Our spark-erosion cells run unattended, but people still carry the electrodes between rack and machine.
We need a floor-standing six-axis robot arm, complete with an electrode gripper, to take over that work.

1. Volume: 300 arms a year. The maker is a machine builder. It has no permanent metal moulds and no press tools for this product.
2. Payload: 10 kg at the tool flange, gripper included, with load moments of 22 N m about axes 4 and 5 and 9.8 N m about axis 6.
3. Reach: at least 1,250 mm from the vertical axis to the wrist centre. Electrodes stand upright, 500 to 1,200 mm above the floor, with the wrist up to 1,000 mm out.
4. Turning range about the vertical axis: at least 300°. A half turn, stretched out and fully loaded, takes less than 2 s.
5. Repeatability at the flange: ±0.1 mm.
6. Footprint on the concrete floor: within 500 mm square. Plugs and cables may overhang.
7. Total mass: no more than 200 kg. The arm is lifted into place by a single hook.
8. Electrodes weigh up to 3 kg. Their holder has a 90° groove with a 28 mm root and two index slots 4 mm wide. The grip must survive loss of air or power, at 2 g.
9. Other tools must fit: flange to ISO 9409-1-50-4-M6.
10. In a power cut the loaded arm stays where it is. It knows its position afterwards without a reference run.
11. If control fails at full speed, an overrun of the three main axes must cost no more than a small replaceable part.
12. The air holds oil mist and graphite dust.
13. Our control cabinet supplies three-phase 200 V servo power, 24 V, and 5 V with data lines for position sensors, through two floor cables with size 10B rectangular plugs. Air comes at 6 bar in a 6 mm hose.

**Design reasoning**

**Where the shoulder stands**

1. *Link lengths.* The shoulder axis lies 150 mm in front of the vertical axis. The lower arm is 560 mm long, and the forearm runs 695 mm on a line 150 mm above the elbow axis. Elbow to wrist is √(150² + 695²) = 711 mm, so the reach is 150 + 560 + 711 = 1,421 mm.

2. *A pedestal 282 mm high.* The gripper holds an electrode 173 mm below the wrist centre, so the wrist works 673 to 1,373 mm above the floor. Bolted straight to the floor, the shoulder would sit at 400 mm. The upper point, 1,000 mm out, would then be √(850² + 973²) = 1,292 mm away, and the links span 1,271. On the pedestal the shoulder is at 682 mm and the distance is 1,095 mm.

**What the load asks of six joints**

3. *Worst pose.* The arm is stretched level, with 98 N acting 22/98 = 0.224 m beyond the wrist centre. Link weights are estimates until the castings are weighed.

- J1: no weight, only inertia. 380 N m rated, 1,100 peak.
- J2: 98 × 1.495 = 147 N m, plus about 260 from the links, makes 407. Rated 412, peak 1,029.
- J3: 98 × 0.935 = 92 N m, plus about 60, makes 152. Rated 167, peak 412.
- J4: 22 N m. Rated 39.
- J5: 22 N m, plus about 1 for the head itself. Rated 24.
- J6: 9.8 N m. Rated 11.

4. *Motors.* J1 and J2 have 1.2 kW each, J3 750 W, J4 400 W, J5 150 W and J6 100 W. J6 at 600°/s turns its motor at 100 × 50 = 5,000 rpm, which is the motor's limit.

5. *Reducers.* J1 to J3 get cycloidal units, which must stand the blows of the end stops. J4 to J6 get strain wave units because mass counts there: J6's weighs 0.68 kg, against 4.7 kg for the J3 unit. All have their own output bearings.

**Keeping the middle of J1 free**

6. A motor on the J1 axis would need no extra gears, but it would block the cables, and an outside loop would have to follow 340° of turning. I put the motor 84 mm behind the axis. Gears of 34 and 78 teeth drive a hollow 52:1 reducer, and a fixed tube with a 39 mm bore leads the harness up the middle. The gears' play, 0.16 mm at a radius of 58.5, shrinks by 52 and gives 0.08 mm at the stretched flange, which leaves 0.12 of the band of 0.2 for the reducers' play.

**A wrist that carries its own motors**

7. Motors at the elbow would need nested shafts and bevel gears, each pair shimmed and adding play behind the last reducers. Motors in the wrist weigh 1.35 kg and cost J3 1.35 × 9.81 × 0.71 = 9 N m. I accept that. The J5 motor lies across a forked wrist and drives through a toothed belt. The J6 motor sits inside the tilting head and drives its reducer directly.

**Iron where stiffness counts, aluminium elsewhere**

8. *Lower arm: ductile iron, walls about 5 mm.* Aluminium would relieve J2 by about 30 N m, but with the same walls it would bend 2.4 times as far (170 against 70 GPa). Placing electrodes decides for iron.

9. *Base: grey iron. Turret, elbow, forearm, wrist and head: A356-T6.* All are sand cast, since permanent moulds are ruled out. Patterns carry at least 1.2° of draft and mostly 2 to 5 mm of machining stock.

10. *Pedestal: welded S235.* It has a 430 mm floor plate, a 200 × 6 square tube and a 22 mm top plate. A blow on the J2 buffer, 45 kN at 120 mm, stresses the tube by 5,400,000 / 292,000 = 18 MPa. At J2's peak torque its tilt moves the wrist about 0.06 mm, so stiffness sets the section, not strength.

**Running past the limits**

11. Stops touch about 1° beyond the limits. On J1 a steel dog meets a soft steel pin 25 mm thick, which bends and takes an estimated 490 J. On J2 and J3, lugs on the lower arm meet polyurethane buffers (350 and 90 J). Pin or buffer is then renewed.

**Holding an electrode without air**

12. A bought parallel gripper has closing springs of 80 N a jaw. Stainless fingers have bevelled vees for the groove and keys for the index slots. At 2 g each finger carries 30 N. On a 45° flank that pushes the jaw open with 30 N, so the springs hold. The valve is detented and keeps its position without power.

**Cables, air and dirt**

13. Two size 10B housings and an air union sit on a box behind the base. From the J1 tube, ten lines run in a 32 mm conduit round the shoulder and along the lower arm. Four leads pass through J4's 23 mm liner to the wrist.

14. Covers sit on NBR gaskets, gear rooms have O-rings and lip seals, and a regulator keeps the wrist at up to 0.1 bar of air. The valve box's front leans outward, and its floor stops up to 3.3 mm short of it so that the hood lifts off. Mist would get in there, so a frame of sponge rubber, glued into the hood, spans the gap and lies on the floor, squeezed from 6 to 5 mm. Grommets with an 8 mm bore grip the 9 mm sleeves of the tool lines. Sealant closes the sleeves' ends and the joint under the floor. The valves' exhaust leaves through a sintered filter under the floor. A stroke of the gripper lets out about 12 cm³ at 6 bar, or 0.07 l, into the box's 4 l, which adds 0.07 / 4 = 0.02 bar at most.

15. Absolute encoders are backed by four C cells behind a hatch in the base.

**Making**

- Castings: sand cast, mill, paint.
- Gears: 16MnCr5, turn, hob, case-harden, grind.
- Tube, liner, trunnion, flanges: turn and drill. Seal tracks are hardened and ground.
- Plates and valve box: laser cut, then drill or bend. The J4 motor plate is milled and the J6 one turned. The hood is welded to its ends.
- Bought: motors, reducers, belt, pulleys, bearing, seals, connectors, valves, exhaust filter, gripper.

**Assembly and service**

1. Weld the pedestal, face its top, anchor it, and bolt on the base over two pins.
2. Fit cable tube, J1 reducer, centre gear and stop pin. Lower the turret, then add the J1 motor.
3. Fit the J2 drive, buffers and lower arm.
4. Build the elbow with its J3 and J4 drives on the bench, and bolt it on.
5. Bolt on the forearm. Build the wrist on the bench. The belt goes on together with the reducer's pulley, because it does not pass over the flanges.
6. Join the wrist, draw in the harness, grease, and close the covers.
7. Add connector box, valve box, gripper and cells. Set the zeros with a key gauge in the notches.

The cells are changed with the controller on, so the encoders keep their counts, but with its stop circuit open, so that the arm cannot move while someone is at the hatch.

**Check against the brief**

- Volume and tooling: met. No permanent moulds or press tools; the gaskets need only steel-rule dies.
- Payload and moments: met on rated torque for J4 (22 of 39 N m) and J6 (9.8 of 11). Not shown for J3 and J5: their 15 and 1 N m to spare rest on estimated weights. J2 is to be tested: stretched, it has only 5 N m to spare, which is less than the uncertainty in the link weights, and it uses its peak rating to accelerate. The castings must be weighed before release; a joint over its rating needs a larger reducer.
- Reach: met, 1,421 mm against 1,250. Both electrode heights: met, 1,095 mm of 1,271.
- Turning range: met, 340° against 300°.
- Half turn: met by estimate. 490 J at 3.67 rad/s means 73 kg m². At 380 N m the turn takes 0.86 + 0.70 = 1.6 s, under 2.
- Repeatability: to be tested, after adding up the six reducers' play at the flange.
- Footprint: met, 430 mm square within 500.
- Mass: met by estimate, 180 kg of 200. Single hook: met, through an M12 eye bolt thread (340 kg) on the shoulder, with J2 at 20° and J3 at 80° so that the arm's weight hangs under it.
- Electrode grip: met by calculation for a load straight down. Sideways, where an electrode that hangs below the fingers also tilts in them, it is to be tested, once the buyer gives the electrodes' length and the tilting moment is worked out.
- Flange: met, four M6 on 50 mm.
- Power cut: met. The tightest brake is J5's, 0.5 × 72 = 36 N m against 23. The cells keep the position.
- Overrun: to be tested, after working out whether the J4 bearing stands the buffers' blows (5,400 N m at J2). If not, they must be softer.
- Mist and dust: not met yet. At the valve box the rubber frame reaches the 3.3 mm from the floor to the front wall, so no gap stays open, and the exhaust has its filter. The J1 tube's mouth is open round its lines; a boot for it isn't in the model yet.
- Supplies: met, with size 10B plugs and a 6 mm union.

Weak spots that stay open:

- With full load the controller must hold J3 to 15 rad/s². That tilts the J4 bearing with an estimated 250 N m of the 258 permitted, and a larger unit does not fit the elbow's nose. A crash at J3's peak torque gives about 310, a fifth of what the bearing takes at rest. If weighed parts bring the 250 past 258, J3 must be held lower.
- J4 to J6 have no hard stops. Only the controller limits them.
- Keep-out zones in the controller must hold the wrist off pedestal and base. The buyer must still confirm all three for their controller; without its limits, J4 to J6 need hard stops.

design.py (build123d, millimetres) builds the pieces and their assembly, and ends with product, the parts list, where each made piece names the folder of its shop programs. Its other words: bodies: what moves as one, the first standing still; joins: how the copies of a body hold; joints: a tree, each at 0 in the pose drawn; stops: copies that meet at the end of a range; couples: gears, screws, belts and cables; cables: drawn only; order: each copy with the way it comes from, and how far; show: about six seconds of the product at work; stands: false if it is held, hung or bolted down; mounted: what a wall, door or bench holds; yearly: how many are made in a year; spec: the ratings, loads, sizes and flows of such a product; drives: what moves each axis; tools: tool points with their payload; unit: two parts of one bought reducer or screw. Part 1 of 5:

FILE: design.py
"""Six-axis industrial robot arm, 10 kg, on a welded pedestal, with a valve box and an electrode gripper."""
import functools
import math
from collections import namedtuple

from build123d import *


# ---------------------------------------------------------------- axes and pose
# Each link has its own frame: x forward, y to the robot's left and z up, with the lower arm upright and the forearm level.
STAND_H = 282
J2_X, J2_Z = 150, 400
ARM_L = 560
J4_Z = 150
FORE_L = 695
FLANGE_X = 100
POSE = {"J1": -15, "J2": -74, "J3": 73, "J4": 0, "J5": 91, "J6": 40}
LIMITS = {"J1": (-170, 170), "J2": (-90, 160), "J3": (-120, 80), "J4": (-190, 190), "J5": (-140, 140), "J6": (-360, 360)}

PX, NX, PY, NY, PZ, NZ = (1, 0, 0), (-1, 0, 0), (0, 1, 0), (0, -1, 0), (0, 0, 1), (0, 0, -1)
UP = (Align.CENTER, Align.CENTER, Align.MIN)
DOWN = (Align.CENTER, Align.CENTER, Align.MAX)


def polar(radius, angle):
    return radius * math.cos(math.radians(angle)), radius * math.sin(math.radians(angle))


def spaced(count, first=0):
    return [first + k * 360 / count for k in range(count)]


def ring(centre, out, pcd, angles):
    """Points on a bolt circle in the face that looks along out. Angles count from y on x faces, and from x on the others."""
    u, v = (PY, PZ) if out[0] else (PX, PZ) if out[1] else (PX, PY)
    return [tuple(c + a * i + b * j for c, i, j in zip(centre, u, v)) for a, b in (polar(pcd / 2, angle) for angle in angles)]


def on(point, out, x=None):
    """The place of a piece that has its origin at point and its z along out."""
    return Plane(point, x_dir=x or (PY if out[0] else PX), z_dir=out).location


# Like holes in one face. kind: drill, tap, ream, spot (flat counterbore), recess (milled), seat (bored H7, with a lead-in),
# mouth (the chamfer of an open hole), slot (milled from the first point to the second) or notch (a slot with a chamfer).
Holes = namedtuple("Holes", "kind d depth out at through pitch", defaults=[False, None])


def circle_of(kind, d, depth, out, centre, pcd, angles, through=False):
    return Holes(kind, d, depth, out, ring(centre, out, pcd, angles), through)


def faced(d, stock, out, at):
    """Round faces that are milled down to the points at."""
    return Holes("recess", d, stock, out, [tuple(c + stock * o for c, o in zip(p, out)) for p in at])


def mouths(row, under=0):
    """The chamfers of a row of holes, where the skin lies this far under its points."""
    return Holes("mouth", row.d, EDGE_BREAK, row.out, [tuple(c - under * o for c, o in zip(p, row.out)) for p in row.at])


def notch(out, *ends):
    """A mastering notch. Each axis has a pair, into which one key gauge drops when the axis stands at zero"""
    return Holes("notch", NOTCH_W, NOTCH_DEPTH + NOTCH_STOCK, out, [tuple(c + NOTCH_STOCK * o for c, o in zip(p, out)) for p in ends])


def grease_port(name, at, out, length):
    """A spot face, a thread M10 x 1 and a duct into the gear room."""
    return {f"{name}_face": Holes("spot", 16, 5, out, [tuple(c + 5 * o for c, o in zip(at, out))]),
            name: Holes("tap", 10, 10, out, [at], False, 1), f"{name}_duct": Holes("drill", 8.5, length, out, [at], True)}


# ---------------------------------------------------------------- standards and bought units
PITCH = {3: 0.5, 4: 0.7, 5: 0.8, 6: 1, 8: 1.25, 10: 1.5, 12: 1.75, 16: 2}
CLEAR = {3: 3.4, 4: 4.5, 5: 5.5, 6: 6.6, 8: 9, 10: 11, 12: 13.5, 16: 18}
CAP_HEAD = {3: (5.5, 2.5), 4: (7, 3), 5: (8.5, 4), 6: (10, 5), 8: (13, 6), 10: (16, 8), 12: (18, 10), 16: (24, 14)}  # ISO 4762: head, key
KEY = {8: (3, 1.4), 10: (3, 1.4), 14: (5, 2.3), 19: (6, 2.8)}  # DIN 6885: width, depth in the hub
FIT, LARGE_FIT, LEAD_IN = 0.04, 0.12, 0.5  # play that comes off a spigot, and off one of over 100; chamfer of seats and spigots
STOCK, DRAFT = 3, 2  # castings: machining stock, draft in degrees. The foundry delivers A356 as T6
EDGE_BREAK = 0.5  # chamfer of the cut edges that a hand or a cable meets
NOTCH_W, NOTCH_DEPTH, NOTCH_STOCK = 6, 3, 4  # mastering notches
CORNERS = spaced(4, 45)
GASKET_T, GASKET_GAP = 1, 0.8  # NBR sheet under every cover, and its thickness when the screws are tight

# AC servo motors with shaft seal
Motor = namedtuple("Motor", "frame pcd screw flange spigot spigot_h shaft shaft_l stack brake cap cap_d")
MOTOR_110 = Motor(110, 130, 8, 12, 95, 5, 19, 45, 92, 43, 30, 76)
MOTOR_80 = Motor(80, 90, 6, 8, 70, 3, 19, 35, 76, 38, 30, 68)
MOTOR_60 = Motor(60, 70, 5, 6, 50, 3, 14, 28, 62, 28, 22, 54)
MOTOR_40L = Motor(40, 46, 4, 5, 30, 2.5, 8, 25, 56, 28, 20, 36)
MOTOR_40 = Motor(40, 46, 4, 5, 30, 2.5, 8, 25, 44, 28, 20, 36)
SOCKET_H, PLUG_THREADS, PLUG_KNEE, PLUG_SPOUT = 22, (20, 16), 36, 30  # J1 to J3: angled plugs for power and brake, and for the encoder
WRIST_PLUG_D, WRIST_PLUG_L = 16, 34  # J4 to J6: one push-pull plug for both leads

# Reducers with their own output bearing and seals. The flange seats on z = 0; the body reaches depth below it and top above it; the output face is at out_z.
Reducer = namedtuple("Reducer", "od flange pcd angles screw body depth top out_z out_d out_pcd out_angles out_screw dowel", defaults=[None])
RED1 = Reducer(222, 15, 204, spaced(16, 11.25), 8, 184, 12, 58, 65, 166, 150, [-37] + [s * a for s in (1, -1) for a in (63, 93, 123, 153)], 8, 0)
RED2 = Reducer(190, 22, 175, spaced(16, 11.25), 8, 160, 12, 40, 45, 140, 106, [g + a for g in spaced(3, 90) for a in (-22, 0, 22)], 10, 30)
RED3 = Reducer(145, 18, 133, spaced(16, 11.25), 6, 120, 12, 30, 35, 104, 84, [g + a for g in (0, 180) for a in (-28, 0, 28)], 10, 90)
RED4 = Reducer(115, 9, 102, spaced(12, 15), 4, 90, 27.5, 18, 21, 76, 57, spaced(12), 4)
RED5 = Reducer(90, 8, 82, spaced(12), 3, 72, 8, 15, 19, 62, 46, spaced(8, 22.5), 4)
RED6 = Reducer(79, 10, 71, spaced(8, 22.5), 4, 62, 3, 30, 34, 40, 22, spaced(6), 4)
# O-rings of the grease rooms (bore, cord): in a groove round each cycloidal case, squeezed 25 %, and in one in the output face, squeezed 20 %
CASE_SEAL, CASE_SEAL_Z = {j: (r.body - 3, 2) for j, r in (("J1", RED1), ("J2", RED2), ("J3", RED3))}, -5
FACE_SEAL = {"J1": (130, 2), "J2": (86, 2), "J3": (67, 1.5), "J6": (10, 1.5)}
GROOVE_W, GROOVE_DEPTH = 1.35, 0.8  # in cords
RATIO = {"J1": 52, "J2": 153, "J3": 121, "J4": 50, "J5": 80, "J6": 50}
DOWEL_D, DOWEL_DEPTH = 8, 11  # a diamond pin on the bolt circle, at the angle dowel, clocks each link on its cycloidal reducer
Gear = namedtuple("Gear", "module teeth width")
PINION1, WHEEL1, PINION4, WHEEL4 = Gear(1.5, 34, 16), Gear(1.5, 78, 14), Gear(1, 36, 12), Gear(1, 52, 10)
BACKLASH = 0.08
BELT_PITCH, BELT_W, BELT_TEETH, PULLEY_TEETH, PULLEY_BORES, BELT_C = 5, 9, 64, (20, 18), (8, 10), 112.5  # HTD 5M

# End stops. They touch 1 degree past the limits, and take the stretched arm with its load and its motor's rotor at full speed:
#   J1  490 J  a mild steel pin bends 35 degrees under a steel dog, at 24 kN and over 12 degrees; the motor's peak torque alone doesn't bend it
#   J2  350 J  a polyurethane buffer gives 20 mm under a lug of the lower arm, at 45 kN and over 10 degrees
#   J3   90 J  likewise 13 mm, at 18 kN and over 8 degrees
# Pin or buffer is renewed after such a blow
# A buffer: its diameter, length and stud; its lever about the axis; its face beside the axis; its plane; the thickness of its anvil.
Buffer = namedtuple("Buffer", "d length stud lever face y anvil")
BUFFER2, BUFFER3, OVERRUN, ANVIL_STOCK = Buffer(40, 40, 8, 120, 20, -41, 36), Buffer(30, 30, 6, 90, 30, -61.5, 26), 0.5, 4.5


def anvil_holes(name, buffer, at, out):
    """The spot face and the thread for a buffer."""
    return {f"{name}_face": Holes("spot", buffer.d + 1, ANVIL_STOCK, out, [tuple(c + ANVIL_STOCK * o for c, o in zip(at, out))]), name: Holes("tap", buffer.stud, 2 * buffer.stud + 2, out, [at])}


def dowel_hole(reducer, out, centre):
    return circle_of("ream", DOWEL_D, DOWEL_DEPTH, out, centre, reducer.out_pcd, [reducer.dowel])


# ---------------------------------------------------------------- pedestal
FLOOR_W, FLOOR_T, COLUMN_W, COLUMN_WALL, TOP_W, TOP_T = 430, 12, 200, 6, 300, 22
GUSSET_W, GUSSET_H, GUSSET_T, GUSSET_NOSE = 108, 220, 10, 10
ANCHORS = [(a * x, b * y) for x, y in ((190, 100), (100, 190)) for a in (1, -1) for b in (1, -1)]
ANCHOR_D, VENT_D = 16, 60

# ---------------------------------------------------------------- base and J1
FOOT_W, FOOT_T, FOOT_R, FOOT_BOLTS = 305, 18, 28, 240
BASE_H, CONE_R, CONE_TOP_R, BASE_WALL, BASE_ROOF = 135, 138, 119, 15, 106
TUNNEL_W, TUNNEL_H, REAR_X, REAR_T, REAR_H, REAR_W = 200, 131, -155, 13, 168, 208
PIN_D, PIN_L, PIN_SOCKET, PIN_X, PIN_Z, PIN_SCREW_Z = 25, 100, 45, -128.5, 129, 112  # the J1 stop pin; PIN_Z is its socket's mouth
TUBE_D, TUBE_BORE, TUBE_FLANGE, TUBE_FLANGE_T, TUBE_Z, TUBE_TOP, TUBE_PCD = 45, 39, 72, 4, 114, 248, 60
TUBE_BOSS_Z, TUNNEL_END_X = 98, -52  # the tunnel ends behind the boss, which keeps the tube's screw holes blind under the grease
CBOX_W, CBOX_Z, CBOX_D, CBOX_WALL, CBOX_CORNER, CBOX_EDGE, CBOX_DRAFT = 200, (4, 166), 55, 5, 10, 2, 1.2
CBOX_SCREWS = [(y, z) for y in (-86, 86) for z in (18, 148)]
SOCKET_Y, SOCKET_Z, SOCKET_SCREWS, SOCKET_CUT = (57, 3), 68, (32, 83), (35, 64)  # size 10B bulkhead housings
AIR_PORTS, UNION_THREAD = [(-42, 113), (-56, 87)], 14
BOARD_W, BOARD_H, BOARD_T, BOARD_Z, BOARD_SCREWS, BOARD_LIFT = 136, 32, 1.6, 140, 126, 6
BOARD_PLUGS = (50, -34)  # from the cells, to the encoders
HATCH_Y, HATCH_Z, HATCH, HATCH_WINDOW, CELLS_SCREWS = 143, 64, (150, 84, 6), (120, 68, 10.5), 53  # battery hatch on the left of the base
HATCH_SCREWS = [(x, z) for x in (-68, 68) for z in (-30, 30)]
BASE_WINDOW = (30, 49, 92, 46, 12)  # y, z, width, height, corner
FOOT_POINTS = [(a * FOOT_BOLTS / 2, b * FOOT_BOLTS / 2) for a in (1, -1) for b in (1, -1)]
FOOT_DOWELS = [(x, y) for x in (-98, 98) for y in (-139, 139)]  # the first and the last locate the base
BASE_HOLES = dict(
    seat=Holes("seat", RED1.body, RED1.depth + 1, PZ, [(0, 0, BASE_H)]),
    tube=Holes("seat", TUBE_FLANGE, BASE_H - RED1.depth - 1 - TUBE_Z, PZ, [(0, 0, BASE_H - RED1.depth - 1)]),
    ring=Holes("recess", TUBE_D + 5.4, 1.6, PZ, [(0, 0, TUBE_Z)]),
    way=Holes("recess", TUBE_D + 0.4, TUBE_Z - TUBE_BOSS_Z, PZ, [(0, 0, TUBE_Z - 1.6)], True),
    case=circle_of("tap", RED1.screw, 17, PZ, (0, 0, BASE_H), RED1.pcd, RED1.angles),
    tube_screws=circle_of("tap", 4, 9.5, PZ, (0, 0, TUBE_Z), TUBE_PCD, CORNERS),
    bolt_faces=Holes("spot", 34, 5, PZ, [(x, y, FOOT_T + 3) for x, y in FOOT_POINTS]),
    bolts=Holes("drill", CLEAR[16], FOOT_T, NZ, [(x, y, 0) for x, y in FOOT_POINTS], True),
    dowels=Holes("ream", DOWEL_D, FOOT_T, NZ, [(x, y, 0) for x, y in FOOT_DOWELS], True),
    pin_face=Holes("spot", PIN_D + 1, 7, PZ, [(PIN_X, 0, PIN_Z + 7)]),
    pin=Holes("ream", PIN_D, PIN_SOCKET, PZ, [(PIN_X, 0, PIN_Z)]),
    pin_screw=Holes("tap", 6, PIN_X - PIN_D / 2 - REAR_X + 1, NX, [(REAR_X, 0, PIN_SCREW_Z)], True),
    zero=notch(PZ, (0, CONE_TOP_R - 3, BASE_H), (0, CONE_TOP_R + 5, BASE_H)),
    box=Holes("tap", 5, 14, NX, [(REAR_X, y, z) for y, z in CBOX_SCREWS if z > BASE_H], True),
    box_low=Holes("tap", 5, 12, NX, [(REAR_X, y, z) for y, z in CBOX_SCREWS if z < BASE_H]),
    board=Holes("tap", 3, 7.5, NX, [(REAR_X, s * BOARD_SCREWS / 2, BOARD_Z) for s in (1, -1)]),
    hatch=Holes("tap", 5, 12, PY, [(x, HATCH_Y, HATCH_Z + z) for x, z in HATCH_SCREWS]),
    **grease_port("drain1", (0, CONE_TOP_R - 0.5, BASE_H - RED1.depth - 1), PY, 84),
    earth=Holes("tap", 4, 8, NX, [(REAR_X, 30, 18)]))
CBOX_X = REAR_X - CBOX_D
CBOX_HOLES = dict(
    heads=Holes("spot", 10, 5, NX, [(CBOX_X, y, z) for y, z in CBOX_SCREWS]),
    screws=Holes("drill", CLEAR[5], CBOX_D - 5, NX, [(CBOX_X + 5, y, z) for y, z in CBOX_SCREWS], True),
    sockets=Holes("tap", 4, CBOX_WALL + 1, NX, [(CBOX_X, y + a * SOCKET_SCREWS[0] / 2, SOCKET_Z + b * SOCKET_SCREWS[1] / 2) for y in SOCKET_Y for a in (1, -1) for b in (1, -1)], True),
    air=Holes("tap", UNION_THREAD, CBOX_WALL + 1, NX, [(CBOX_X, *AIR_PORTS[0])], True, 1),
    spare_air=Holes("tap", 10, CBOX_WALL + 1, NX, [(CBOX_X, *AIR_PORTS[1])], True, 1))

# ---------------------------------------------------------------- turret and J2
DRUM_R, SKIRT_Z, SKIRT_BORE, DRUM_TOP = 113, 160, 196, 250
TURRET_SEAT = BASE_H + RED1.out_z
GEAR_ROOM, GEAR_ROOF, WHEEL1_Z, SLEEVE = 126, 232, 212, (70, 48, 59)  # input sleeve: outside, bore, bolt circle
MOTOR1_X, MOTOR1_Z = -PINION1.module * (PINION1.teeth + WHEEL1.teeth) / 2, 258
PAD_W, PAD_Z = 116, 200
SHOULDER_R, SHOULDER_Y, MOTOR2_Y, CUP2_D = 98, (-15, 50), 21, 162
NECK_POCKET = (104, 282, 54, 32, 14)  # cores the neck out behind the front anvil: x, z, width, height, corner
SEAL = (45, 62, 8)  # DIN 3760
DOG, DOG_X, DOG_Z, DOG_SCREWS, DOG_BOSS_W, DOG_BOSS_Z = (54, 14, 25), 116, 170, (26, 44), 64, 188  # the J1 dog: height, width, reach; its seat and its foot
SEATS2 = [((J2_X - BUFFER2.lever, BUFFER2.y, J2_Z - BUFFER2.face - BUFFER2.length), PZ), ((J2_X + BUFFER2.face - BUFFER2.length, BUFFER2.y, J2_Z - BUFFER2.lever), PX)]  # rear, front
TURRET_GRIP, TURRET_WASHER = 30, (8.4, 16, 1.6)
# Thread for an eye bolt DIN 580 M12 (340 kg). With J2 at 20 and J3 at 80 degrees, the arm's centre of mass hangs under it
EYE_AT = (J2_X, 8, J2_Z + SHOULDER_R - 2)
CLAMP1_AT, CONDUIT_D, STRAP_D, STRAP_X = (-7, -46), 32, 24, 478
SHOULDER_FACE = faced(2 * SHOULDER_R + 4, STOCK + 1, NY, [(J2_X, SHOULDER_Y[0], J2_Z)])
TURRET_HOLES = dict(
    pilot=Holes("seat", RED1.out_d, 4, NZ, [(0, 0, TURRET_SEAT - 4)]),
    bolts=circle_of("drill", CLEAR[RED1.out_screw], TURRET_GRIP + 1, NZ, (0, 0, TURRET_SEAT), RED1.out_pcd, RED1.out_angles, True),
    dowel=dowel_hole(RED1, NZ, (0, 0, TURRET_SEAT)),
    skirt=Holes("slot", 28, 20, NZ, [(-105, y, SKIRT_Z - 2) for y in (-40, 40)]),
    heads=circle_of("spot", 17, MOTOR1_Z - TURRET_SEAT - TURRET_GRIP, PZ, (0, 0, MOTOR1_Z), RED1.out_pcd, RED1.out_angles),
    seal=Holes("seat", SEAL[1], SEAL[2] + 1, NZ, [(0, 0, GEAR_ROOF)]),
    way=Holes("recess", TUBE_D + 9, 18, NZ, [(0, 0, GEAR_ROOF + SEAL[2] + 1)], True),
    ring1=Holes("recess", MOTOR_110.spigot + 5.4, 1.6, PZ, [(MOTOR1_X, 0, MOTOR1_Z)]),
    spigot1=Holes("seat", MOTOR_110.spigot, 4.4, PZ, [(MOTOR1_X, 0, MOTOR1_Z - 1.6)]),
    pinion=Holes("recess", 57, 44, PZ, [(MOTOR1_X, 0, MOTOR1_Z - 6)]),
    motor1=circle_of("tap", 8, 15, PZ, (MOTOR1_X, 0, MOTOR1_Z), MOTOR_110.pcd, CORNERS),
    clamp_face=Holes("spot", 20, 6, PZ, [(*CLAMP1_AT, DRUM_TOP + 5)]),
    clamp=Holes("tap", 6, 9, PZ, [(*CLAMP1_AT, DRUM_TOP - 1)]),
    seat=Holes("seat", RED2.body, RED2.depth + 1, NY, [(J2_X, SHOULDER_Y[0], J2_Z)]),
    case=circle_of("tap", RED2.screw, 20, NY, (J2_X, SHOULDER_Y[0], J2_Z), RED2.pcd, RED2.angles),
    pocket=Holes("slot", 20, 16, NY, ring((J2_X, SHOULDER_Y[0] - 1, J2_Z), NY, 2 * SHOULDER_R + 18, (120, 148))),
    **anvil_holes("rear_buffer", BUFFER2, *SEATS2[0]), **anvil_holes("front_buffer", BUFFER2, *SEATS2[1]),
    dog=Holes("slot", DOG[1], DOG[2] + 1, PX, [(DOG_X + DOG[2] + 1, 0, z) for z in (DOG_BOSS_Z - 2, DOG_Z + DOG[0] + 1)]),
    dog_screws=Holes("tap", 6, 12, PX, [(DOG_X, 0, DOG_Z + z) for z in DOG_SCREWS]),
    eye_face=Holes("spot", 32, 4, PZ, [(*EYE_AT[:2], EYE_AT[2] + 4)]),
    eye=Holes("tap", 12, 22, PZ, [EYE_AT]),
    zero1=notch(PY, (0, DRUM_R, SKIRT_Z), (0, DRUM_R, SKIRT_Z + 10)),
    zero2=notch(PX, *[(J2_X + SHOULDER_R, SHOULDER_Y[0] + y, J2_Z) for y in (-2, 6)]),
    motor_face=faced(CUP2_D - 10, STOCK + 1, PY, [(J2_X, MOTOR2_Y, J2_Z)]),
    ring2=Holes("recess", MOTOR_110.spigot + 5.4, 1.6, PY, [(J2_X, MOTOR2_Y, J2_Z)]),
    spigot2=Holes("seat", MOTOR_110.spigot, 4.4, PY, [(J2_X, MOTOR2_Y - 1.6, J2_Z)]),
    shaft2=Holes("recess", 50, 18, PY, [(J2_X, MOTOR2_Y - 6, J2_Z)], True),
    motor2=circle_of("tap", 8, 15, PY, (J2_X, MOTOR2_Y, J2_Z), MOTOR_110.pcd, CORNERS),
    **grease_port("fill1", (MOTOR1_X - PAD_W / 2 + 2, 0, 224), NX, 28),
    **grease_port("fill2", (J2_X + SHOULDER_R - 2, 6, J2_Z), PX, 73))
DRUM_BOLTS = [p for p in TURRET_HOLES["heads"].at if p[0] > MOTOR1_X + PAD_W / 2]  # those in front of the motor's pad
TURRET_HOLES |= dict(head_mouths=mouths(TURRET_HOLES["heads"]._replace(at=DRUM_BOLTS), MOTOR1_Z - DRUM_TOP + 0.2), eye_rim=mouths(TURRET_HOLES["eye_face"], 2.4), eye_mouth=mouths(TURRET_HOLES["eye"]))

# ---------------------------------------------------------------- lower arm
HUB_R, FRONT_ARC, REAR_ARC = (81, 68), 1100, 1250
ARM_PARTING, ARM_WALL, ARM_INNER, ARM_ROOT, ARM_EDGE = -96, 5.3, -80, -65, 8
CROWN = [(-106, -95), (-124, 0), (-135, 130), (-136, 280), (-132, 440), (-124, ARM_L), (-116, 640)]  # the outer face: y, z
DISH_R, DISH_Y = (70, 59), -102
OUT2_Y, OUT3_Y = SHOULDER_Y[0] - RED2.out_z, -75
WINDOWS, WINDOW = [(-30, 236, -3), (-28, 372, 6)], (42, 100, 15)  # x, z, turn; width, length, corner
WINDOW_RIMS, WINDOW_BEVEL = (-135, -132), 2.5
CLAMPS_AT, CLAMP_Y, PAD_AT, PAD = [(-54, 100), (-52, 440)], -138, (-26, 146), (38, 52, 7)
LUG2, LUG3 = (100, 143, -22), (76, 100, -50)  # the lugs that meet the buffers: inner and outer radius, top
# Grease goes in beside the motor, passes through the reducer to its crank gears, and leaves through the arm's hub
OUTLET_Y, OUTLET_R, OUTLET_ANGLES, OUTLET_SINK = -88.5, 24, (270, 135), 0.5
ARM_FACES = [faced(2 * HUB_R[0], 4, PY, [(0, OUT2_Y + 3, 0)]), faced(2 * HUB_R[1], 4, PY, [(0, OUT3_Y + 3, ARM_L)])]
ARM_HOLES = dict(
    pilot2=Holes("seat", RED2.out_d, 3, PY, [(0, OUT2_Y + 3, 0)]),
    pilot3=Holes("seat", RED3.out_d, 3, PY, [(0, OUT3_Y + 3, ARM_L)]),
    dowel2=dowel_hole(RED2, PY, (0, OUT2_Y, 0)),
    dowel3=dowel_hole(RED3, PY, (0, OUT3_Y, ARM_L)),
    grease2=circle_of("drill", 8.5, OUT2_Y - OUTLET_Y, PY, (0, OUT2_Y, 0), 2 * OUTLET_R, OUTLET_ANGLES[:1]),
    grease3=circle_of("drill", 8.5, OUT3_Y - OUTLET_Y, PY, (0, OUT3_Y, ARM_L), 2 * OUTLET_R, OUTLET_ANGLES[1:]),
    zero2=notch(PY, *[(HUB_R[0] + x, OUT2_Y + 3, 0) for x in (-6, 0)]),
    zero3=notch(PY, *[(-HUB_R[1] - x, OUT3_Y + 3, ARM_L) for x in (-9, 0)]),
    faces2=circle_of("spot", 18, 3, NY, (0, DISH_Y - 2, 0), RED2.out_pcd, RED2.out_angles),
    faces3=circle_of("spot", 18, 3, NY, (0, DISH_Y - 2, ARM_L), RED3.out_pcd, RED3.out_angles),
    bolts2=circle_of("drill", CLEAR[10], OUT2_Y - DISH_Y - 1, NY, (0, DISH_Y + 1, 0), RED2.out_pcd, RED2.out_angles, True),
    bolts3=circle_of("drill", CLEAR[10], OUT3_Y - DISH_Y - 1, NY, (0, DISH_Y + 1, ARM_L), RED3.out_pcd, RED3.out_angles, True),
    clamps=Holes("tap", 6, 11, NY, [(x, CLAMP_Y, z) for x, z in CLAMPS_AT]),
    spare=Holes("tap", 10, 14, NY, [(PAD_AT[0], CLAMP_Y, PAD_AT[1] + 6)]))
ARM_HOLES["spare_mouth"] = mouths(ARM_HOLES["spare"])
ARM_BOSSES = dict(clamp_bosses=faced(32, 3, NY, ARM_HOLES["clamps"].at), pad=faced(60, 3, NY, [(PAD_AT[0], CLAMP_Y, PAD_AT[1])]))


def hub_outlet(z, radius, angle):
    """A thread M10 x 1 in a hub's rim, and the duct behind it."""
    (u, v), at = polar(1, angle), ring((0, OUTLET_Y, z), PY, 2 * radius, [angle])
    return Holes("tap", 10, 12, (u, 0, v), at, False, 1), Holes("drill", 9, radius - OUTLET_R + 10, (u, 0, v), at)


ARM_OUTLETS = [hub_outlet(*hub) for hub in zip((0, ARM_L), HUB_R, OUTLET_ANGLES)]

# ---------------------------------------------------------------- elbow, J3 and J4
BARREL_R, BARREL_Y, MOTOR3_Y, CUP3_D = 78, (OUT3_Y + RED3.out_z, 56), -6, 130
CASING_R, CASING_Z, CASING_X, NOSE_X, NOSE_R, CASING_BORE = 77, J4_Z + 10, -40, 122, 62, 140
BULKHEAD_X, PLATE4_T, PLATE4_R, PLATE4_FOOT, PLATE4_SPIGOT, PLATE4_PCD = 72, 8, 54, 46, 68, 92
MOTOR4_UP = PINION4.module * (PINION4.teeth + WHEEL4.teeth) / 2
# The strain wave units hold their own grease. The spur gears of J4 run in fluid grease, with a plug to fill and one to drain.
# Their room is shut by O-rings at motor and reducer, flange sealant under the motor plate and the J4 flange, and a lip seal on the liner
PLATE4_ANGLES, COVER4_ANGLES, COVER4_PCD, COVER4_T = (20, 160, 208, 332), (25, 155, 230, 310), 142, 15
HOLLOW_SHAFT = (35, 29, 42, 35.5, -33.5)  # J4 input: outside, bore, end, its bolt circle and its height
LINER_D, LINER_BORE, LINER_X, LINER_SEAL = 27, 23, 65, (26, 34, 4)
RIBS_X, RIB_Y, BOX_Z = (-12, 62), 50, 240
SEATS3 = [((BUFFER3.length - BUFFER3.face, BUFFER3.y, BUFFER3.lever), NX), ((BUFFER3.lever, BUFFER3.y, BUFFER3.face + BUFFER3.length), NZ)]  # rear, front
DUCT_AT, RELIEF, RIDGE_W = (25, -38), (63, 10, (66, 114)), 76  # the way up to the valves; grooves for the J4 motor's corners, and the ridge over them
LIP3_D, LIP3_ARC = RED3.od + 3, (105, 315)  # the recess for the J3 reducer; start and sweep of its chamfer, which stops short of the rear anvil
INLET, OUTLET = (-6, -82, 158), (-14, 82, 150)
ELBOW_FACES = dict(
    flange3=faced(LIP3_D, STOCK + 1, NY, [(0, BARREL_Y[0], 0)]),
    inlet_boss=faced(54, 3, NY, [INLET]),
    outlet_boss=faced(46, 3, PY, [OUTLET]),
    cover_face=faced(2 * CASING_R + 2, STOCK + 1, NX, [(CASING_X, 0, CASING_Z)]))
ELBOW_HOLES = dict(
    seat3=Holes("seat", RED3.body, RED3.depth + 1, NY, [(0, BARREL_Y[0], 0)]),
    case3=circle_of("tap", RED3.screw, 14, NY, (0, BARREL_Y[0], 0), RED3.pcd, RED3.angles),
    **anvil_holes("rear_buffer", BUFFER3, *SEATS3[0]), **anvil_holes("front_buffer", BUFFER3, *SEATS3[1]),
    zero3=notch(NX, *[(1.5 - BARREL_R, BARREL_Y[0] + y, 0) for y in (-2, 6)]),
    zero4=notch(PZ, *[(NOSE_X + x, 0, J4_Z + NOSE_R + 1) for x in (-5, 2)]),
    plug_gap=Holes("slot", 44, 13, PY, [(x, BARREL_Y[1] + 1, 0) for x in (-BARREL_R, -CUP3_D / 2 + 4)]),
    inlet=Holes("tap", 32, 16, NY, [INLET], True, 1.5),
    motor_face=faced(CUP3_D - 10, STOCK + 1, PY, [(0, MOTOR3_Y, 0)]),
    ring=Holes("recess", MOTOR_80.spigot + 4, 1.2, PY, [(0, MOTOR3_Y, 0)]),
    spigot=Holes("seat", MOTOR_80.spigot, 2.8, PY, [(0, MOTOR3_Y - 1.2, 0)]),
    shaft=Holes("recess", 44, 18, PY, [(0, MOTOR3_Y - 4, 0)], True),
    motor=circle_of("tap", 6, 14, PY, (0, MOTOR3_Y, 0), MOTOR_80.pcd, CORNERS),
    outlet=Holes("tap", 25, 17, PY, [OUTLET], True, 1.5),
    ring4=Holes("recess", RED4.body + 4, 1.2, PX, [(NOSE_X, 0, J4_Z)]),
    seat4=Holes("seat", RED4.body, RED4.depth - 0.2, PX, [(NOSE_X - 1.2, 0, J4_Z)]),
    pilot=Holes("seat", PLATE4_SPIGOT, NOSE_X - RED4.depth - BULKHEAD_X, PX, [(NOSE_X - RED4.depth - 1, 0, J4_Z)], True),
    case4=circle_of("tap", RED4.screw, 12, PX, (NOSE_X, 0, J4_Z), RED4.pcd, RED4.angles),
    plate=circle_of("tap", 5, 10, NX, (BULKHEAD_X, 0, J4_Z), PLATE4_PCD, PLATE4_ANGLES),
    cover=circle_of("tap", 4, 10, NX, (CASING_X, 0, CASING_Z), COVER4_PCD, COVER4_ANGLES),
    **grease_port("fill3", (3 - BARREL_R, -18, 0), NX, 55),
    **grease_port("fill4", (BULKHEAD_X + 10, 5 - CASING_R, J4_Z + 27), NY, 56),
    **grease_port("drain4", (BULKHEAD_X + 10, CASING_R - 4, J4_Z - 4), PY, 42),
    box=Holes("tap", 6, 14, PZ, [(x, s * RIB_Y, BOX_Z) for x in RIBS_X for s in (1, -1)]),
    duct=Holes("spot", 20, 34, PZ, [(*DUCT_AT, BOX_Z)], True),
    duct_gland=Holes("tap", 25, 11, PZ, [(*DUCT_AT, BOX_Z)], False, 1.5))
ELBOW_HOLES |= {f"{port}_rim": mouths(ELBOW_HOLES[f"{port}_face"], under) for port, under in (("fill3", 2.8), ("fill4", 2.3), ("drain4", 2.9))}

# ---------------------------------------------------------------- valve box
VBOX_X, VBOX_W, VBOX_H, VBOX_R, VBOX_LEAN, SHEET, VFLOOR_T = (-50, 100), 176, 160, 28, 13, 1.5, 8
VBOX_Z = BOX_Z - 2
VBOX_SIDE_X, VBOX_REAR_Y, VBOX_SCREW_Z, HOOD_HOLE = 88, 48, BOX_Z + VFLOOR_T / 2, 5
GROMMETS, GROMMET_D = [(-16, 100), (-16, 72), (-44, 72), (-44, 44)], 14  # y, and height along the front plate
VALVES_AT, VALVES_SCREWS, DUCT_HOLE = (15, 25), 96, 38
BOX_SEAL, FILTER_XY = (6, 5), (25, 70)  # the frame that seals the hood: its width on the floor, and its height, squeezed from 6; the exhaust filter's place

# ---------------------------------------------------------------- forearm (x from the J3 axis, along J4)
OUT4_X = NOSE_X + RED4.out_z
ROOT_X, ROOT_R, ROOT_T, ROOT_PCD, ROOT_SPIGOT = OUT4_X + 10, 57, 10, 95, 70
ROOT_ANGLES = [g + a for g in spaced(4) for a in (-12, 12)]
POCKET_W, POCKET_FLOOR, POCKET_L = 44, 40, 60
SEAM_X, SEAM_R, SEAM_BORE, SEAM_L = 513, 54, 84, 22
FORE_LINE = [(170, ROOT_R, 15), (200, 39, 60), (255, 39, 500), (420, SEAM_R, 1000)]  # x, radius, blend
FORE_WALL, ROOT_BORE = 5, 64
SEAM_DOWEL, SEAM_DOWEL_PCD = (5, 12), 96  # one pin clocks the forearm on its flange, one the wrist on the forearm
SEAM_WAYS = (PY, PZ, NY, NZ)
SEAM_SCREWS_X = (SEAM_X - 6.5, SEAM_X - 16.5)

# ---------------------------------------------------------------- wrist (x from the wrist centre), head and flange
WRIST_R, WRIST_Y, FORK, HEAD_R = 57, (-52, 62), 43, 64
WRIST_X = SEAM_X - FORE_L
COVER_X, COVER_R, COVER_D, COVER_WALL, COVER_CORNER = -150, WRIST_R - 1.3, 32, 3.5, 26
COVER_SCREWS = [polar(50.5, 45), polar(50.5, -45), (-70, 51), (-70, -51), (-145, 0)]
MOTOR5_Z = 6
MOTOR5_X = -math.sqrt(BELT_C ** 2 - MOTOR5_Z ** 2)
PLATE5, PLATE5_SCREWS = (42, 76, 4), (22, 62)
HEAD_Y, HEAD_Z, HEAD_X, HEAD_NOSE_R, HEAD_BORE = 41, 46, 42, 40, 58
OUT5_Y = HEAD_Y - 2
SEAT5_Y = OUT5_Y + RED5.out_z - RED5.flange
BELT_Y = 80
BEARING = (45, 58, 7)  # 6809
TRUNNION = (80, 4, 60, 36, 70, 50)  # flange, its thickness, pilot, bore, bolt circle, shoulder
ADAPTER_T = 10
OUT6_X = HEAD_X + ADAPTER_T + RED6.out_z
TOOL_D, TOOL_PCD, TOOL_RECESS = 63, 50, 31.5  # ISO 9409-1-50-4-M6
FORK_TURN, NOSE_STEPS = 100, ((HEAD_NOSE_R, 69), (TOOL_D / 2, FLANGE_X + 15))  # past this tilt the nose dips into a scoop (radius, length)
DECK_PAD, DECK_PORTS = (28, 4), [(-120, 20), (-120, -17)]
FORE_HOLES = dict(
    pilot=Holes("seat", ROOT_SPIGOT, 4, NX, [(ROOT_X, 0, 0)]),
    root=circle_of("drill", CLEAR[6], ROOT_T, NX, (ROOT_X, 0, 0), ROOT_PCD, ROOT_ANGLES, True),
    root_dowel=circle_of("ream", SEAM_DOWEL[0], 8, NX, (ROOT_X, 0, 0), SEAM_DOWEL_PCD, CORNERS[:1]),
    seam_dowel=circle_of("ream", SEAM_DOWEL[0], 8, PX, (SEAM_X, 0, 0), SEAM_DOWEL_PCD, CORNERS[:1]),
    zero=notch(PZ, (ROOT_X - 2, 0, ROOT_R), (ROOT_X + ROOT_T + 2, 0, ROOT_R)),
    strap_face=Holes("spot", 20, 2, PZ, [(STRAP_X, 0, SEAM_R + 0.5)]),
    strap=Holes("tap", 6, 14, PZ, [(STRAP_X, 0, SEAM_R - 1.5)], True),
    socket=Holes("seat", SEAM_BORE, SEAM_L + 1, PX, [(SEAM_X, 0, 0)]),
    **{f"heads{k}": Holes("spot", 9, 6, way, [(x, SEAM_R * way[1], SEAM_R * way[2]) for x in SEAM_SCREWS_X]) for k, way in enumerate(SEAM_WAYS)},
    **{f"seam{k}": Holes("drill", CLEAR[5], 7, way, [(x, (SEAM_R - 6) * way[1], (SEAM_R - 6) * way[2]) for x in SEAM_SCREWS_X], True) for k, way in enumerate(SEAM_WAYS)})
FORE_HOLES |= {f"mouths{k}": mouths(FORE_HOLES[f"heads{k}"], 0.1) for k in range(len(SEAM_WAYS))}
WRIST_HOLES = dict(
    flange=Holes("recess", RED5.od + 1, WRIST_Y[1] - SEAT5_Y, PY, [(0, WRIST_Y[1], 0)]),
    seat=Holes("seat", RED5.body, SEAT5_Y - FORK + 1, PY, [(0, SEAT5_Y, 0)], True),
    case=circle_of("tap", RED5.screw, SEAT5_Y - FORK, PY, (0, SEAT5_Y, 0), RED5.pcd, RED5.angles, True),
    plate=Holes("tap", 4, 12, PY, [(MOTOR5_X + a * PLATE5_SCREWS[0] / 2, WRIST_Y[1], MOTOR5_Z + b * PLATE5_SCREWS[1] / 2) for a in (1, -1) for b in (1, -1)]),
    left=Holes("tap", 3, 11, PY, [(x, WRIST_Y[1], z) for x, z in COVER_SCREWS]),
    pilot=Holes("seat", TRUNNION[2], -WRIST_Y[0] - FORK + 1, NY, [(0, WRIST_Y[0], 0)], True),
    trunnion=circle_of("tap", 4, -WRIST_Y[0] - FORK, NY, (0, WRIST_Y[0], 0), TRUNNION[4], CORNERS, True),
    right=Holes("tap", 3, 11, NY, [(x, WRIST_Y[0], z) for x, z in COVER_SCREWS]),
    port_faces=Holes("spot", 18, 3, PZ, [(x, y, WRIST_R + DECK_PAD[1] + 1) for x, y in DECK_PORTS]),
    ports=Holes("tap", 10, 7 + DECK_PAD[1], PZ, [(x, y, WRIST_R + DECK_PAD[1] - 2) for x, y in DECK_PORTS], True, 1),
    dowel=circle_of("ream", SEAM_DOWEL[0], 5, NX, (WRIST_X, 0, 0), SEAM_DOWEL_PCD, CORNERS[:1]),
    zero=notch(NZ, (0, FORK - 2, 1 - WRIST_R), (0, FORK + 6, 1 - WRIST_R)),
    **{f"seam{k}": Holes("tap", 5, 11, way, [(x - FORE_L, SEAM_BORE / 2 * way[1], SEAM_BORE / 2 * way[2]) for x in SEAM_SCREWS_X], True) for k, way in enumerate(SEAM_WAYS)})
COVER_HOLES = dict(
    heads=Holes("spot", 10, COVER_D - 6, PZ, [(x, y, COVER_D) for x, y in COVER_SCREWS]),
    screws=Holes("drill", CLEAR[3], 6, NZ, [(x, y, 0) for x, y in COVER_SCREWS], True))
HEAD_HOLES = dict(
    pilot=Holes("seat", RED5.out_d, HEAD_Y - OUT5_Y, PY, [(0, HEAD_Y, 0)]),
    screws=circle_of("drill", CLEAR[4], 9, PY, (0, OUT5_Y, 0), RED5.out_pcd, RED5.out_angles, True),
    way=Holes("recess", 54.5, HEAD_Y + OUT5_Y - 9, NY, [(0, -HEAD_Y, 0)]),
    bearing=Holes("seat", BEARING[1] + 0.03, BEARING[2] + 0.5, NY, [(0, -HEAD_Y, 0)]),  # G7 and 0.5 of end room: the reducer's bearing locates the head
    bore=Holes("seat", HEAD_BORE, 20, PX, [(HEAD_X, 0, 0)], True),
    zero5=notch(NZ, (0, HEAD_Y - 14, 1 - HEAD_Z), (0, HEAD_Y - 2, 1 - HEAD_Z)),
    zero6=notch(NZ, (HEAD_X - 2, 0, -HEAD_NOSE_R), (HEAD_X + 5, 0, -HEAD_NOSE_R))._replace(kind="slot"),  # under the nose's flare, where no chamfer mill gets in
    case=circle_of("tap", RED6.screw, 11.5, PX, (HEAD_X, 0, 0), RED6.pcd, RED6.angles))

# ---------------------------------------------------------------- gripper (z from the tool flange, x toward the finger tips)
POST_L, POST_D, POST_FLANGE_T, POST_PCD = 82, 36, 8, 24
HAND_X, HAND_W, HAND_T = (-42, 112), 64, 8
GRIPPER_X, GRIPPER, JAW_Y, JAW_STROKE = 92, (46, 68, 34), 16, 7
GRIPPER_SCREWS = [(GRIPPER_X + x, y) for x in (-14, 6) for y in (-22, 22)]
SENSOR_BOX_X, TOOL_LINE_D = 48, 9
SENSOR_SCREWS = [(SENSOR_BOX_X, y) for y in (-18, 18)]
FINGER_L, FINGER_W, FINGER_T, FINGER_SCREWS, FINGER_DOWELS, FINGER_X = 80, 14, 6, (6, 22), (14, 30), 2
# The electrode holder has a groove with flanks at 90 degrees and a root of 28, and in it two index slots 4 wide. The fingers' bevels and keys go into these
VEE_X, VEE_W, VEE_DEPTH, VEE_KEY, FINGER_BEVEL = 60, 24, 5, 4, 1.5
HAND_DOWEL, HAND_DOWEL_ROOM, POST_DOWELS, GRIPPER_DOWELS = (4, 8), 4.3, [(-13, 0), (13, 0)], [(GRIPPER_X - 4, y) for y in (-22, 22)]  # a round and a diamond pin locate each joint of the hand


# ================================================================ features that many pieces share
def side(y):
    """The plane at y whose sketch coordinates are x and z; it looks toward -y."""
    return Plane.XZ.offset(-y)


def across(x):
    """The plane at x whose sketch coordinates are y and z; it looks toward +x."""
    return Plane.YZ.offset(x)


def lathe_section(points, plane=Plane.XZ):
    """Half the section of a round piece; a third number rounds that corner."""
    with BuildSketch() as section:
        Polygon(*[p[:2] for p in points], align=None)
        for p in points:
            if len(p) > 2:
                fillet(section.vertices().sort_by_distance((*p[:2], 0))[0], p[2])
    return plane * section.sketch


def slot_floor(row):
    start, end = (Vector(p) - Vector(row.out) * row.depth for p in row.at)
    with BuildSketch() as floor:
        SlotCenterToCenter((end - start).length, row.d)
    return Plane((start + end) / 2, x_dir=end - start, z_dir=row.out) * floor.sketch


def machine(*rows):
    """Cuts rows of holes into the part that is being built."""
    for row in rows:
        if row.kind in ("slot", "notch"):
            extrude(slot_floor(row), amount=row.depth, mode=Mode.SUBTRACT)
            if row.kind == "notch":
                loft([slot_floor(row._replace(d=row.d + 2 * (EDGE_BREAK + up), depth=NOTCH_STOCK - up)) for up in (-1, 2.5)], ruled=True, mode=Mode.SUBTRACT)
            continue
        r, mouth = row.d / 2, LEAD_IN * (row.kind == "seat")
        points = [(0, 0), (r + mouth, 0), *([(r, -mouth)] if mouth else []), (r, -row.depth)]
        if row.kind == "mouth":
            points = [(0, 2), (r + row.depth + 2, 2), (r - 1, -row.depth - 1)]
        if row.kind == "tap" and not row.through:  # the core hole runs on for three pitches
            pitch = row.pitch or PITCH[row.d]
            points += [(r - pitch / 2, -row.depth), (r - pitch / 2, -row.depth - 3 * pitch)]
        tip = 0.3 * row.d * (row.kind == "drill" and not row.through)
        tool = revolve(lathe_section([*points, (0, points[-1][1] - tip)]), Axis.Z, mode=Mode.PRIVATE)
        with Locations(*[on(p, row.out) for p in row.at]):
            add(tool, mode=Mode.SUBTRACT)


def drafted(outline, parting, low, high, draft=DRAFT, mode=Mode.ADD):
    """Extrudes an x-z outline both ways from the parting plane, to y = low and y = high, with draft."""
    halves = [extrude(side(parting) * outline, amount=parting - y, taper=draft, mode=Mode.PRIVATE) for y in (low, high)]
    add(halves[0] + halves[1], mode=mode)


def rim(part, axis, end):
    """The outer edges of the last (-1) or first (0) flat face along an axis."""
    return part.faces().filter_by(axis).sort_by(axis)[end].outer_wire().edges()


def level_face(part, plane):
    """The largest face that lies in a plane."""
    return part.faces().filter_by(plane).filter_by(lambda face: abs(plane.to_local_coords(face.center()).Z) < 0.001).sort_by(SortBy.AREA)[-1]


def break_rims(body, *planes):
    """Chamfers the outline of the machined face in each plane, on the part that is being built."""
    rims = [level_face(body.part, plane).outer_wire().edges() for plane in planes]
    chamfer([edge for edge in body.edges() if any(edge in outline for outline in rims)], EDGE_BREAK)


def corners(outline):
    """The vertices at which the sketch that is being built has a kink."""
    edges = outline.face().outer_wire().order_edges()
    kinks = [a @ 1 for a, b in zip(edges, [*edges[1:], edges[0]]) if (a % 1).get_angle(b % 0) > 1]
    return [v for v in outline.vertices() if any((Vector(v) - k).length < 0.01 for k in kinks)]


def blend(body, addition, radius):
    """Adds a solid to the part that is being built, and rounds the corner where the two meet."""
    skins = body.part.shell(), addition.shell()
    add(addition)
    fillet([edge for edge in body.edges() if all(skin.distance_to(edge @ 0.5) < 0.001 for skin in skins)], radius)


def anvil_outline(buffer, at, out, root=0):
    """The cast block behind a buffer, with stock for its spot face; root lengthens it along x into its housing."""
    along, middle = buffer.anvil + ANVIL_STOCK, Vector(at) - Vector(out) * (buffer.anvil - ANVIL_STOCK) / 2
    length, height = (along, buffer.d + 2) if out[0] else (buffer.d + 2, along)
    return window_outline(middle.X + root / 2, middle.Z, length + abs(root), height, 5)


def gasket(outline):
    with BuildPart() as sheet:
        extrude(outline, amount=GASKET_T)
    return sheet.part


# ================================================================ castings
# Each has a shape (the pattern's outside, with machining stock), a room (the core) and the machined piece.
@functools.cache
def base_shape():
    with BuildPart() as tunnel:
        with BuildSketch(Plane.XY.offset(-STOCK)):
            with Locations(((REAR_X + 2) / 2, 0)):
                Rectangle(-REAR_X - 2, TUNNEL_W)
        extrude(amount=TUNNEL_H + STOCK, taper=1.5)
        fillet(rim(tunnel, Axis.Z, -1).filter_by(Axis.X), 8)
    with BuildPart() as base:
        with BuildSketch(Plane.XY.offset(-STOCK)):
            RectangleRounded(FOOT_W, FOOT_W, FOOT_R)
        extrude(amount=FOOT_T + STOCK, taper=DRAFT)
        fillet(rim(base, Axis.Z, -1), 4)
        seat_r, floor = RED1.body / 2 - STOCK, BASE_H - RED1.depth - 1 + STOCK
        revolve(lathe_section([(0, FOOT_T - 1), (CONE_R + 8, FOOT_T - 1), (CONE_R + 8, FOOT_T), (CONE_R, FOOT_T, 8), (CONE_TOP_R, BASE_H + STOCK), (seat_r, BASE_H + STOCK), (seat_r - 1, floor, 3), (0, floor)]), Axis.Z)
        add(tunnel.part)
        with BuildSketch(Plane.XY.offset(-STOCK)):  # flange for the connector box
            with Locations((REAR_X + REAR_T / 2 - 1.5, 0)):
                RectangleRounded(REAR_T + 9, REAR_W, 6)
        extrude(amount=REAR_H + STOCK, taper=1.2)
        with BuildSketch(Plane.XY.offset(FOOT_T - 1)):  # seat of the battery hatch
            RectangleRounded(HATCH[0] + 8, HATCH_Y + STOCK + 1, 6, align=(Align.CENTER, Align.MIN))
        extrude(amount=HATCH_Z + HATCH[1] / 2 + 5 - FOOT_T, taper=1.2)
    return base.part


@functools.cache
def base_room():
    with BuildPart() as room:
        revolve(lathe_section([(0, -STOCK), (CONE_R - BASE_WALL + 3, -STOCK), (CONE_TOP_R - BASE_WALL + 3, BASE_ROOF, 14),
                               (TUBE_FLANGE / 2 + 10, BASE_ROOF, 5), (TUBE_FLANGE / 2 + 2, TUBE_BOSS_Z, 5), (0, TUBE_BOSS_Z)]), Axis.Z)
        with BuildSketch(across(REAR_X + REAR_T)) as arch:
            with Locations((0, -STOCK)):
                Rectangle(TUNNEL_W - 42, BASE_ROOF + STOCK, align=(Align.CENTER, Align.MIN))
            fillet(arch.vertices().group_by(Axis.Y)[-1], 12)
        extrude(amount=TUNNEL_END_X - REAR_X - REAR_T)
        extrude(side(60) * window_outline(0, HATCH_Z, HATCH_WINDOW[0] + 3, HATCH_WINDOW[1] + 3, 12), amount=70 - HATCH_Y)
        with Locations((PIN_X, 0, PIN_Z - PIN_SOCKET - 10)):  # boss round the stop pin's socket
            Cone(PIN_D / 2 + 9, PIN_D / 2 + 13, PIN_SOCKET, align=UP, mode=Mode.SUBTRACT)
    return room.part


def window_outline(u, v, width, height, corner):
    with BuildSketch() as window:
        with Locations((u, v)):
            RectangleRounded(width, height, corner)
    return window.sketch


def hatch_face():
    return side(HATCH_Y) * window_outline(0, HATCH_Z + 9, HATCH[0] + 36, HATCH[1] + 20, 12)


@functools.cache
def base_faced():
    with BuildPart() as base:
        add(base_shape())
        add(base_room(), mode=Mode.SUBTRACT)
        split(bisect_by=Plane.XY)
        split(bisect_by=across(REAR_X))
        with Locations((0, 0, BASE_H)):
            Cylinder(CONE_TOP_R + 5, 10, align=UP, mode=Mode.SUBTRACT)
        extrude(across(REAR_X) * window_outline(*BASE_WINDOW), amount=REAR_T + 1, mode=Mode.SUBTRACT)
        extrude(hatch_face(), amount=-STOCK - 2, mode=Mode.SUBTRACT)
        extrude(side(HATCH_Y) * window_outline(0, HATCH_Z, *HATCH_WINDOW), amount=11, mode=Mode.SUBTRACT)
    return base.part


def hatch_edges(base):
    """The upper edge of the hatch's seat, and the edge of the ledge under it."""
    return [base.edges().sort_by_distance((0, HATCH_Y + 2 * STOCK, HATCH_Z + s * HATCH[1] / 2)).filter_by(Axis.X).filter_by(lambda edge: edge.center().Z > FOOT_T + 1)[0] for s in (1, -1)]


def make_base():
    with BuildPart() as base:
        add(base_faced())
        break_rims(base, Plane.XY, Plane.XY.offset(BASE_H), across(REAR_X))
        windows = [edge for plane in (across(REAR_X), side(HATCH_Y)) for edge in level_face(base.part, plane).inner_wires()[0].edges()]
        chamfer(windows + hatch_edges(base.part), EDGE_BREAK)
        machine(*BASE_HOLES.values())
    return base.part


def connector_box_outline():
    return window_outline(0, sum(CBOX_Z) / 2, CBOX_W, CBOX_Z[1] - CBOX_Z[0], CBOX_CORNER)


def connector_box_mouth():
    height, middle = CBOX_Z[1] - CBOX_Z[0], sum(CBOX_Z) / 2
    with BuildSketch() as mouth:
        with Locations((0, middle)):
            Rectangle(CBOX_W - 2 * CBOX_WALL, height - 2 * CBOX_WALL)
        with Locations(*[(y + math.copysign(8, y), z + math.copysign(8, z - middle)) for y, z in CBOX_SCREWS]):
            Rectangle(30, 30, mode=Mode.SUBTRACT)
        fillet(mouth.vertices(), 6)
    return mouth.sketch


@functools.cache
def connector_box_room():
    with BuildPart() as room:
        extrude(across(REAR_X + 2) * connector_box_mouth(), amount=CBOX_WALL - CBOX_D - 1, taper=DRAFT)
        fillet(rim(room, Axis.X, 0), 3)
    return room.part


@functools.cache
def connector_box_shape():
    with BuildPart() as box:
        extrude(across(REAR_X + 2) * connector_box_outline(), amount=-CBOX_D - 4, taper=CBOX_DRAFT)
    return box.part

def make_connector_box():
    with BuildPart() as box:
        add(connector_box_shape())
        add(connector_box_room(), mode=Mode.SUBTRACT)
        split(bisect_by=across(CBOX_X))
        split(bisect_by=across(REAR_X), keep=Keep.BOTTOM)
        chamfer(rim(box, Axis.X, 0), CBOX_EDGE)
        for y in SOCKET_Y:
            extrude(across(CBOX_X) * window_outline(y, SOCKET_Z, *SOCKET_CUT, 4.5), amount=CBOX_WALL + 2, mode=Mode.SUBTRACT)
        machine(*CBOX_HOLES.values())
    return box.part


@functools.cache
def turret_shape():
    right, left = SHOULDER_Y[0] - STOCK, SHOULDER_Y[1]
    with BuildSketch() as outline:  # shoulder disc on a neck that leans forward
        with Locations((J2_X, J2_Z)):
            Circle(SHOULDER_R)
        toe = polar(SHOULDER_R - 2, -35)
        Polygon((44, 190), (92, 190), (J2_X + toe[0], J2_Z + toe[1]), (62, J2_Z), (44, 280), align=None)
        (x, _, z), half = SEATS2[0][0], BUFFER2.d / 2 - 1  # bracket for the rear anvil
        Polygon((x - half, z - 1), (x - half, z - BUFFER2.anvil), (50, 268), (70, z - 1), align=None)
        fillet(corners(outline), 12)
    with BuildPart() as shoulder:
        drafted(outline.sketch, 0, right, left)
        fillet(rim(shoulder, Axis.Y, -1), 8)
        fillet(rim(shoulder, Axis.Y, 0), 2.5)
        extrude(side(left + 1) * window_outline(*NECK_POCKET), amount=22, taper=8, mode=Mode.SUBTRACT)
        cup, seat_r = CUP2_D / 2, RED2.body / 2 - STOCK
        with Locations(on((J2_X, 0, J2_Z), PY)):
            for points in ([(0, MOTOR2_Y + STOCK), (cup, MOTOR2_Y + STOCK, 4), (cup + 2, left + 1), (0, left + 1)], [(0, right), (seat_r, right), (seat_r - 1, right + RED2.depth + 1, 3), (0, right + RED2.depth + 1)]):
                add(revolve(lathe_section(points), Axis.Z, mode=Mode.PRIVATE), mode=Mode.SUBTRACT)
    with BuildPart() as turret:
        revolve(lathe_section([(0, SKIRT_Z - 9), (DRUM_R, SKIRT_Z + 1.5), (DRUM_R, DRUM_TOP - 2, 20), (0, DRUM_TOP + 4)]), Axis.Z)
        blend(turret, shoulder.part, 10)
        drafted(window_outline(MOTOR1_X, (PAD_Z + MOTOR1_Z + 5) / 2, PAD_W + 2, MOTOR1_Z + 5 - PAD_Z, 4), 0, -PAD_W / 2, PAD_W / 2, 1.5)
        drafted(window_outline(DOG_X, (DOG_BOSS_Z + DOG_Z + DOG[0]) / 2, 2 * DOG[2], DOG_Z + DOG[0] - DOG_BOSS_Z, 4), 0, -DOG_BOSS_W / 2, DOG_BOSS_W / 2)
        for (at, out), root in zip(SEATS2, (0, -6)):
            drafted(anvil_outline(BUFFER2, at, out, root), 0, OUT2_Y + 3, 20)
    return turret.part


@functools.cache
def turret_room():
    step = TURRET_SEAT - 4
    with BuildPart() as room:
        revolve(lathe_section([(0, SKIRT_Z - 14), (SKIRT_BORE / 2, SKIRT_Z - 14), (SKIRT_BORE / 2, step, 4), (GEAR_ROOM / 2, step), (GEAR_ROOM / 2, GEAR_ROOF, 3), (0, GEAR_ROOF)]), Axis.Z)
    return room.part


def make_turret():
    with BuildPart() as turret:
        add(turret_shape())
        add(turret_room(), mode=Mode.SUBTRACT)
        with Locations((MOTOR1_X, 0, MOTOR1_Z)):
            Box(PAD_W + 10, PAD_W + 10, 10, align=UP, mode=Mode.SUBTRACT)
        break_rims(turret, Plane.XY.offset(MOTOR1_Z))
        machine(SHOULDER_FACE, *TURRET_HOLES.values())
    return turret.part


def arm_outline(inset=0):
    """The lower arm from the side: two hubs, a hollow arc in front and a full one behind, tangent to both."""
    def arc(radius, sign):  # three points of the arc that touches both hubs: from outside (1) or from inside (-1)
        a, b = radius + sign * HUB_R[0], radius + sign * HUB_R[1]
        z = (a * a - b * b + ARM_L ** 2) / (2 * ARM_L)
        centre = Vector(math.sqrt(a * a - z * z), z)
        return [centre + (Vector(0, v) - centre).normalized() * (radius + sign * inset) for v in (0, ARM_L / 2, ARM_L)]
    front, rear = arc(FRONT_ARC, 1), arc(REAR_ARC, -1)
    with BuildSketch() as outline:
        with BuildLine():
            ThreePointArc(*front)
            ThreePointArc(front[2], (0, ARM_L + HUB_R[1] - inset), rear[2])
            ThreePointArc(*rear[::-1])
            ThreePointArc(rear[0], (0, inset - HUB_R[0]), front[0])
        make_face()
    return outline.sketch


def arm_profile(inset=0):
    """The lower arm from the front: a crowned outer face, and an inner one that sweeps out to the shoulder's hub."""
    hub2, inner = ARM_ROOT - inset, ARM_INNER - inset
    crown = [(y + inset, z) for y, z in CROWN]
    with BuildSketch(across(-150)) as profile:
        with BuildLine():
            Spline(*crown)
            Polyline(crown[-1], (inner, crown[-1][1]), (inner, 250))
            Spline((inner, 250), (hub2, 60), tangents=[(0, -1), (0, -1)])
            Polyline((hub2, 60), (hub2, crown[0][1]), crown[0])
        make_face()
    return profile.sketch


def lug_outlines(buffer, lug, z, contacts):
    """What meets a joint's buffers. contacts: a buffer's face about the axis, the way it looks, and its turn against the arm."""
    with BuildSketch() as lugs:
        for (u, v), out, turn in contacts:
            with Locations(Pos(0, z) * Rot(0, 0, turn) * Pos(u, v) * Rot(0, 0, math.degrees(math.atan2(out[2], out[0])))):
                Rectangle(26, 2 * buffer.d, align=(Align.MIN, Align.CENTER))
        with Locations((0, z)):
            Circle(lug[1], mode=Mode.INTERSECT)
            Circle(lug[0], mode=Mode.SUBTRACT)
        fillet(lugs.vertices(), 4)
    return lugs.sketch.faces()


def arm_lugs():
    """The outline and the top of each lug"""
    def contacts(buffer, seats, axis, turns):
        return [((at[0] + buffer.length * out[0] - axis[0], at[2] + buffer.length * out[2] - axis[1]), out, turn) for (at, out), turn in zip(seats, turns)]
    turns2, turns3 = ([sense * (LIMITS[j][0] - OVERRUN), sense * (LIMITS[j][1] + OVERRUN)] for j, sense in (("J2", 1), ("J3", -1)))
    return ([(face, LUG2[2]) for face in lug_outlines(BUFFER2, LUG2, 0, contacts(BUFFER2, SEATS2, (J2_X, J2_Z), turns2))]
            + [(face, LUG3[2]) for face in lug_outlines(BUFFER3, LUG3, ARM_L, contacts(BUFFER3, SEATS3, (0, 0), turns3))])


@functools.cache
def lower_arm_shape():
    with BuildPart() as arm:
        drafted(arm_outline(), ARM_PARTING, -145, -45)
        extrude(arm_profile(), amount=300, dir=PX, mode=Mode.INTERSECT)
        fillet(arm.faces().sort_by_distance((-40, -150, ARM_L / 2))[0].edges(), ARM_EDGE)
        for z, radius in zip((0, ARM_L), DISH_R):
            with Locations(on((0, DISH_Y, z), NY)):
                add(revolve(lathe_section([(0, 0), (radius - 3, 0, 4), (radius + 2, 45), (0, 45)]), Axis.Z, mode=Mode.PRIVATE), mode=Mode.SUBTRACT)
        with Locations(*[on((x, -122, z), NY) for x, z in CLAMPS_AT]):
            Cone(17, 13, 18, align=UP)
        extrude(side(-122) * window_outline(*PAD_AT, *PAD), amount=18, taper=10)
        for z, radius, foot, top in zip((0, ARM_L), HUB_R, (ARM_INNER + 8, ARM_INNER - 2), (OUT2_Y, OUT3_Y)):  # the hubs stand proud, which leaves room for the buffers
            with Locations(on((0, foot, z), PY)):
                Cone(radius - 2, radius - 3, top + 3 + STOCK - foot, align=UP)
        for outline, top in arm_lugs():
            extrude(side(ARM_PARTING) * outline, amount=top - ARM_PARTING, dir=PY, taper=DRAFT)
    return arm.part


def arm_window(x, z, turn, grow=0):
    with BuildSketch() as window:
        with Locations((x, z)):
            RectangleRounded(WINDOW[0] + 2 * grow, WINDOW[1] + 2 * grow, WINDOW[2] + grow, rotation=-turn)
    return window.sketch
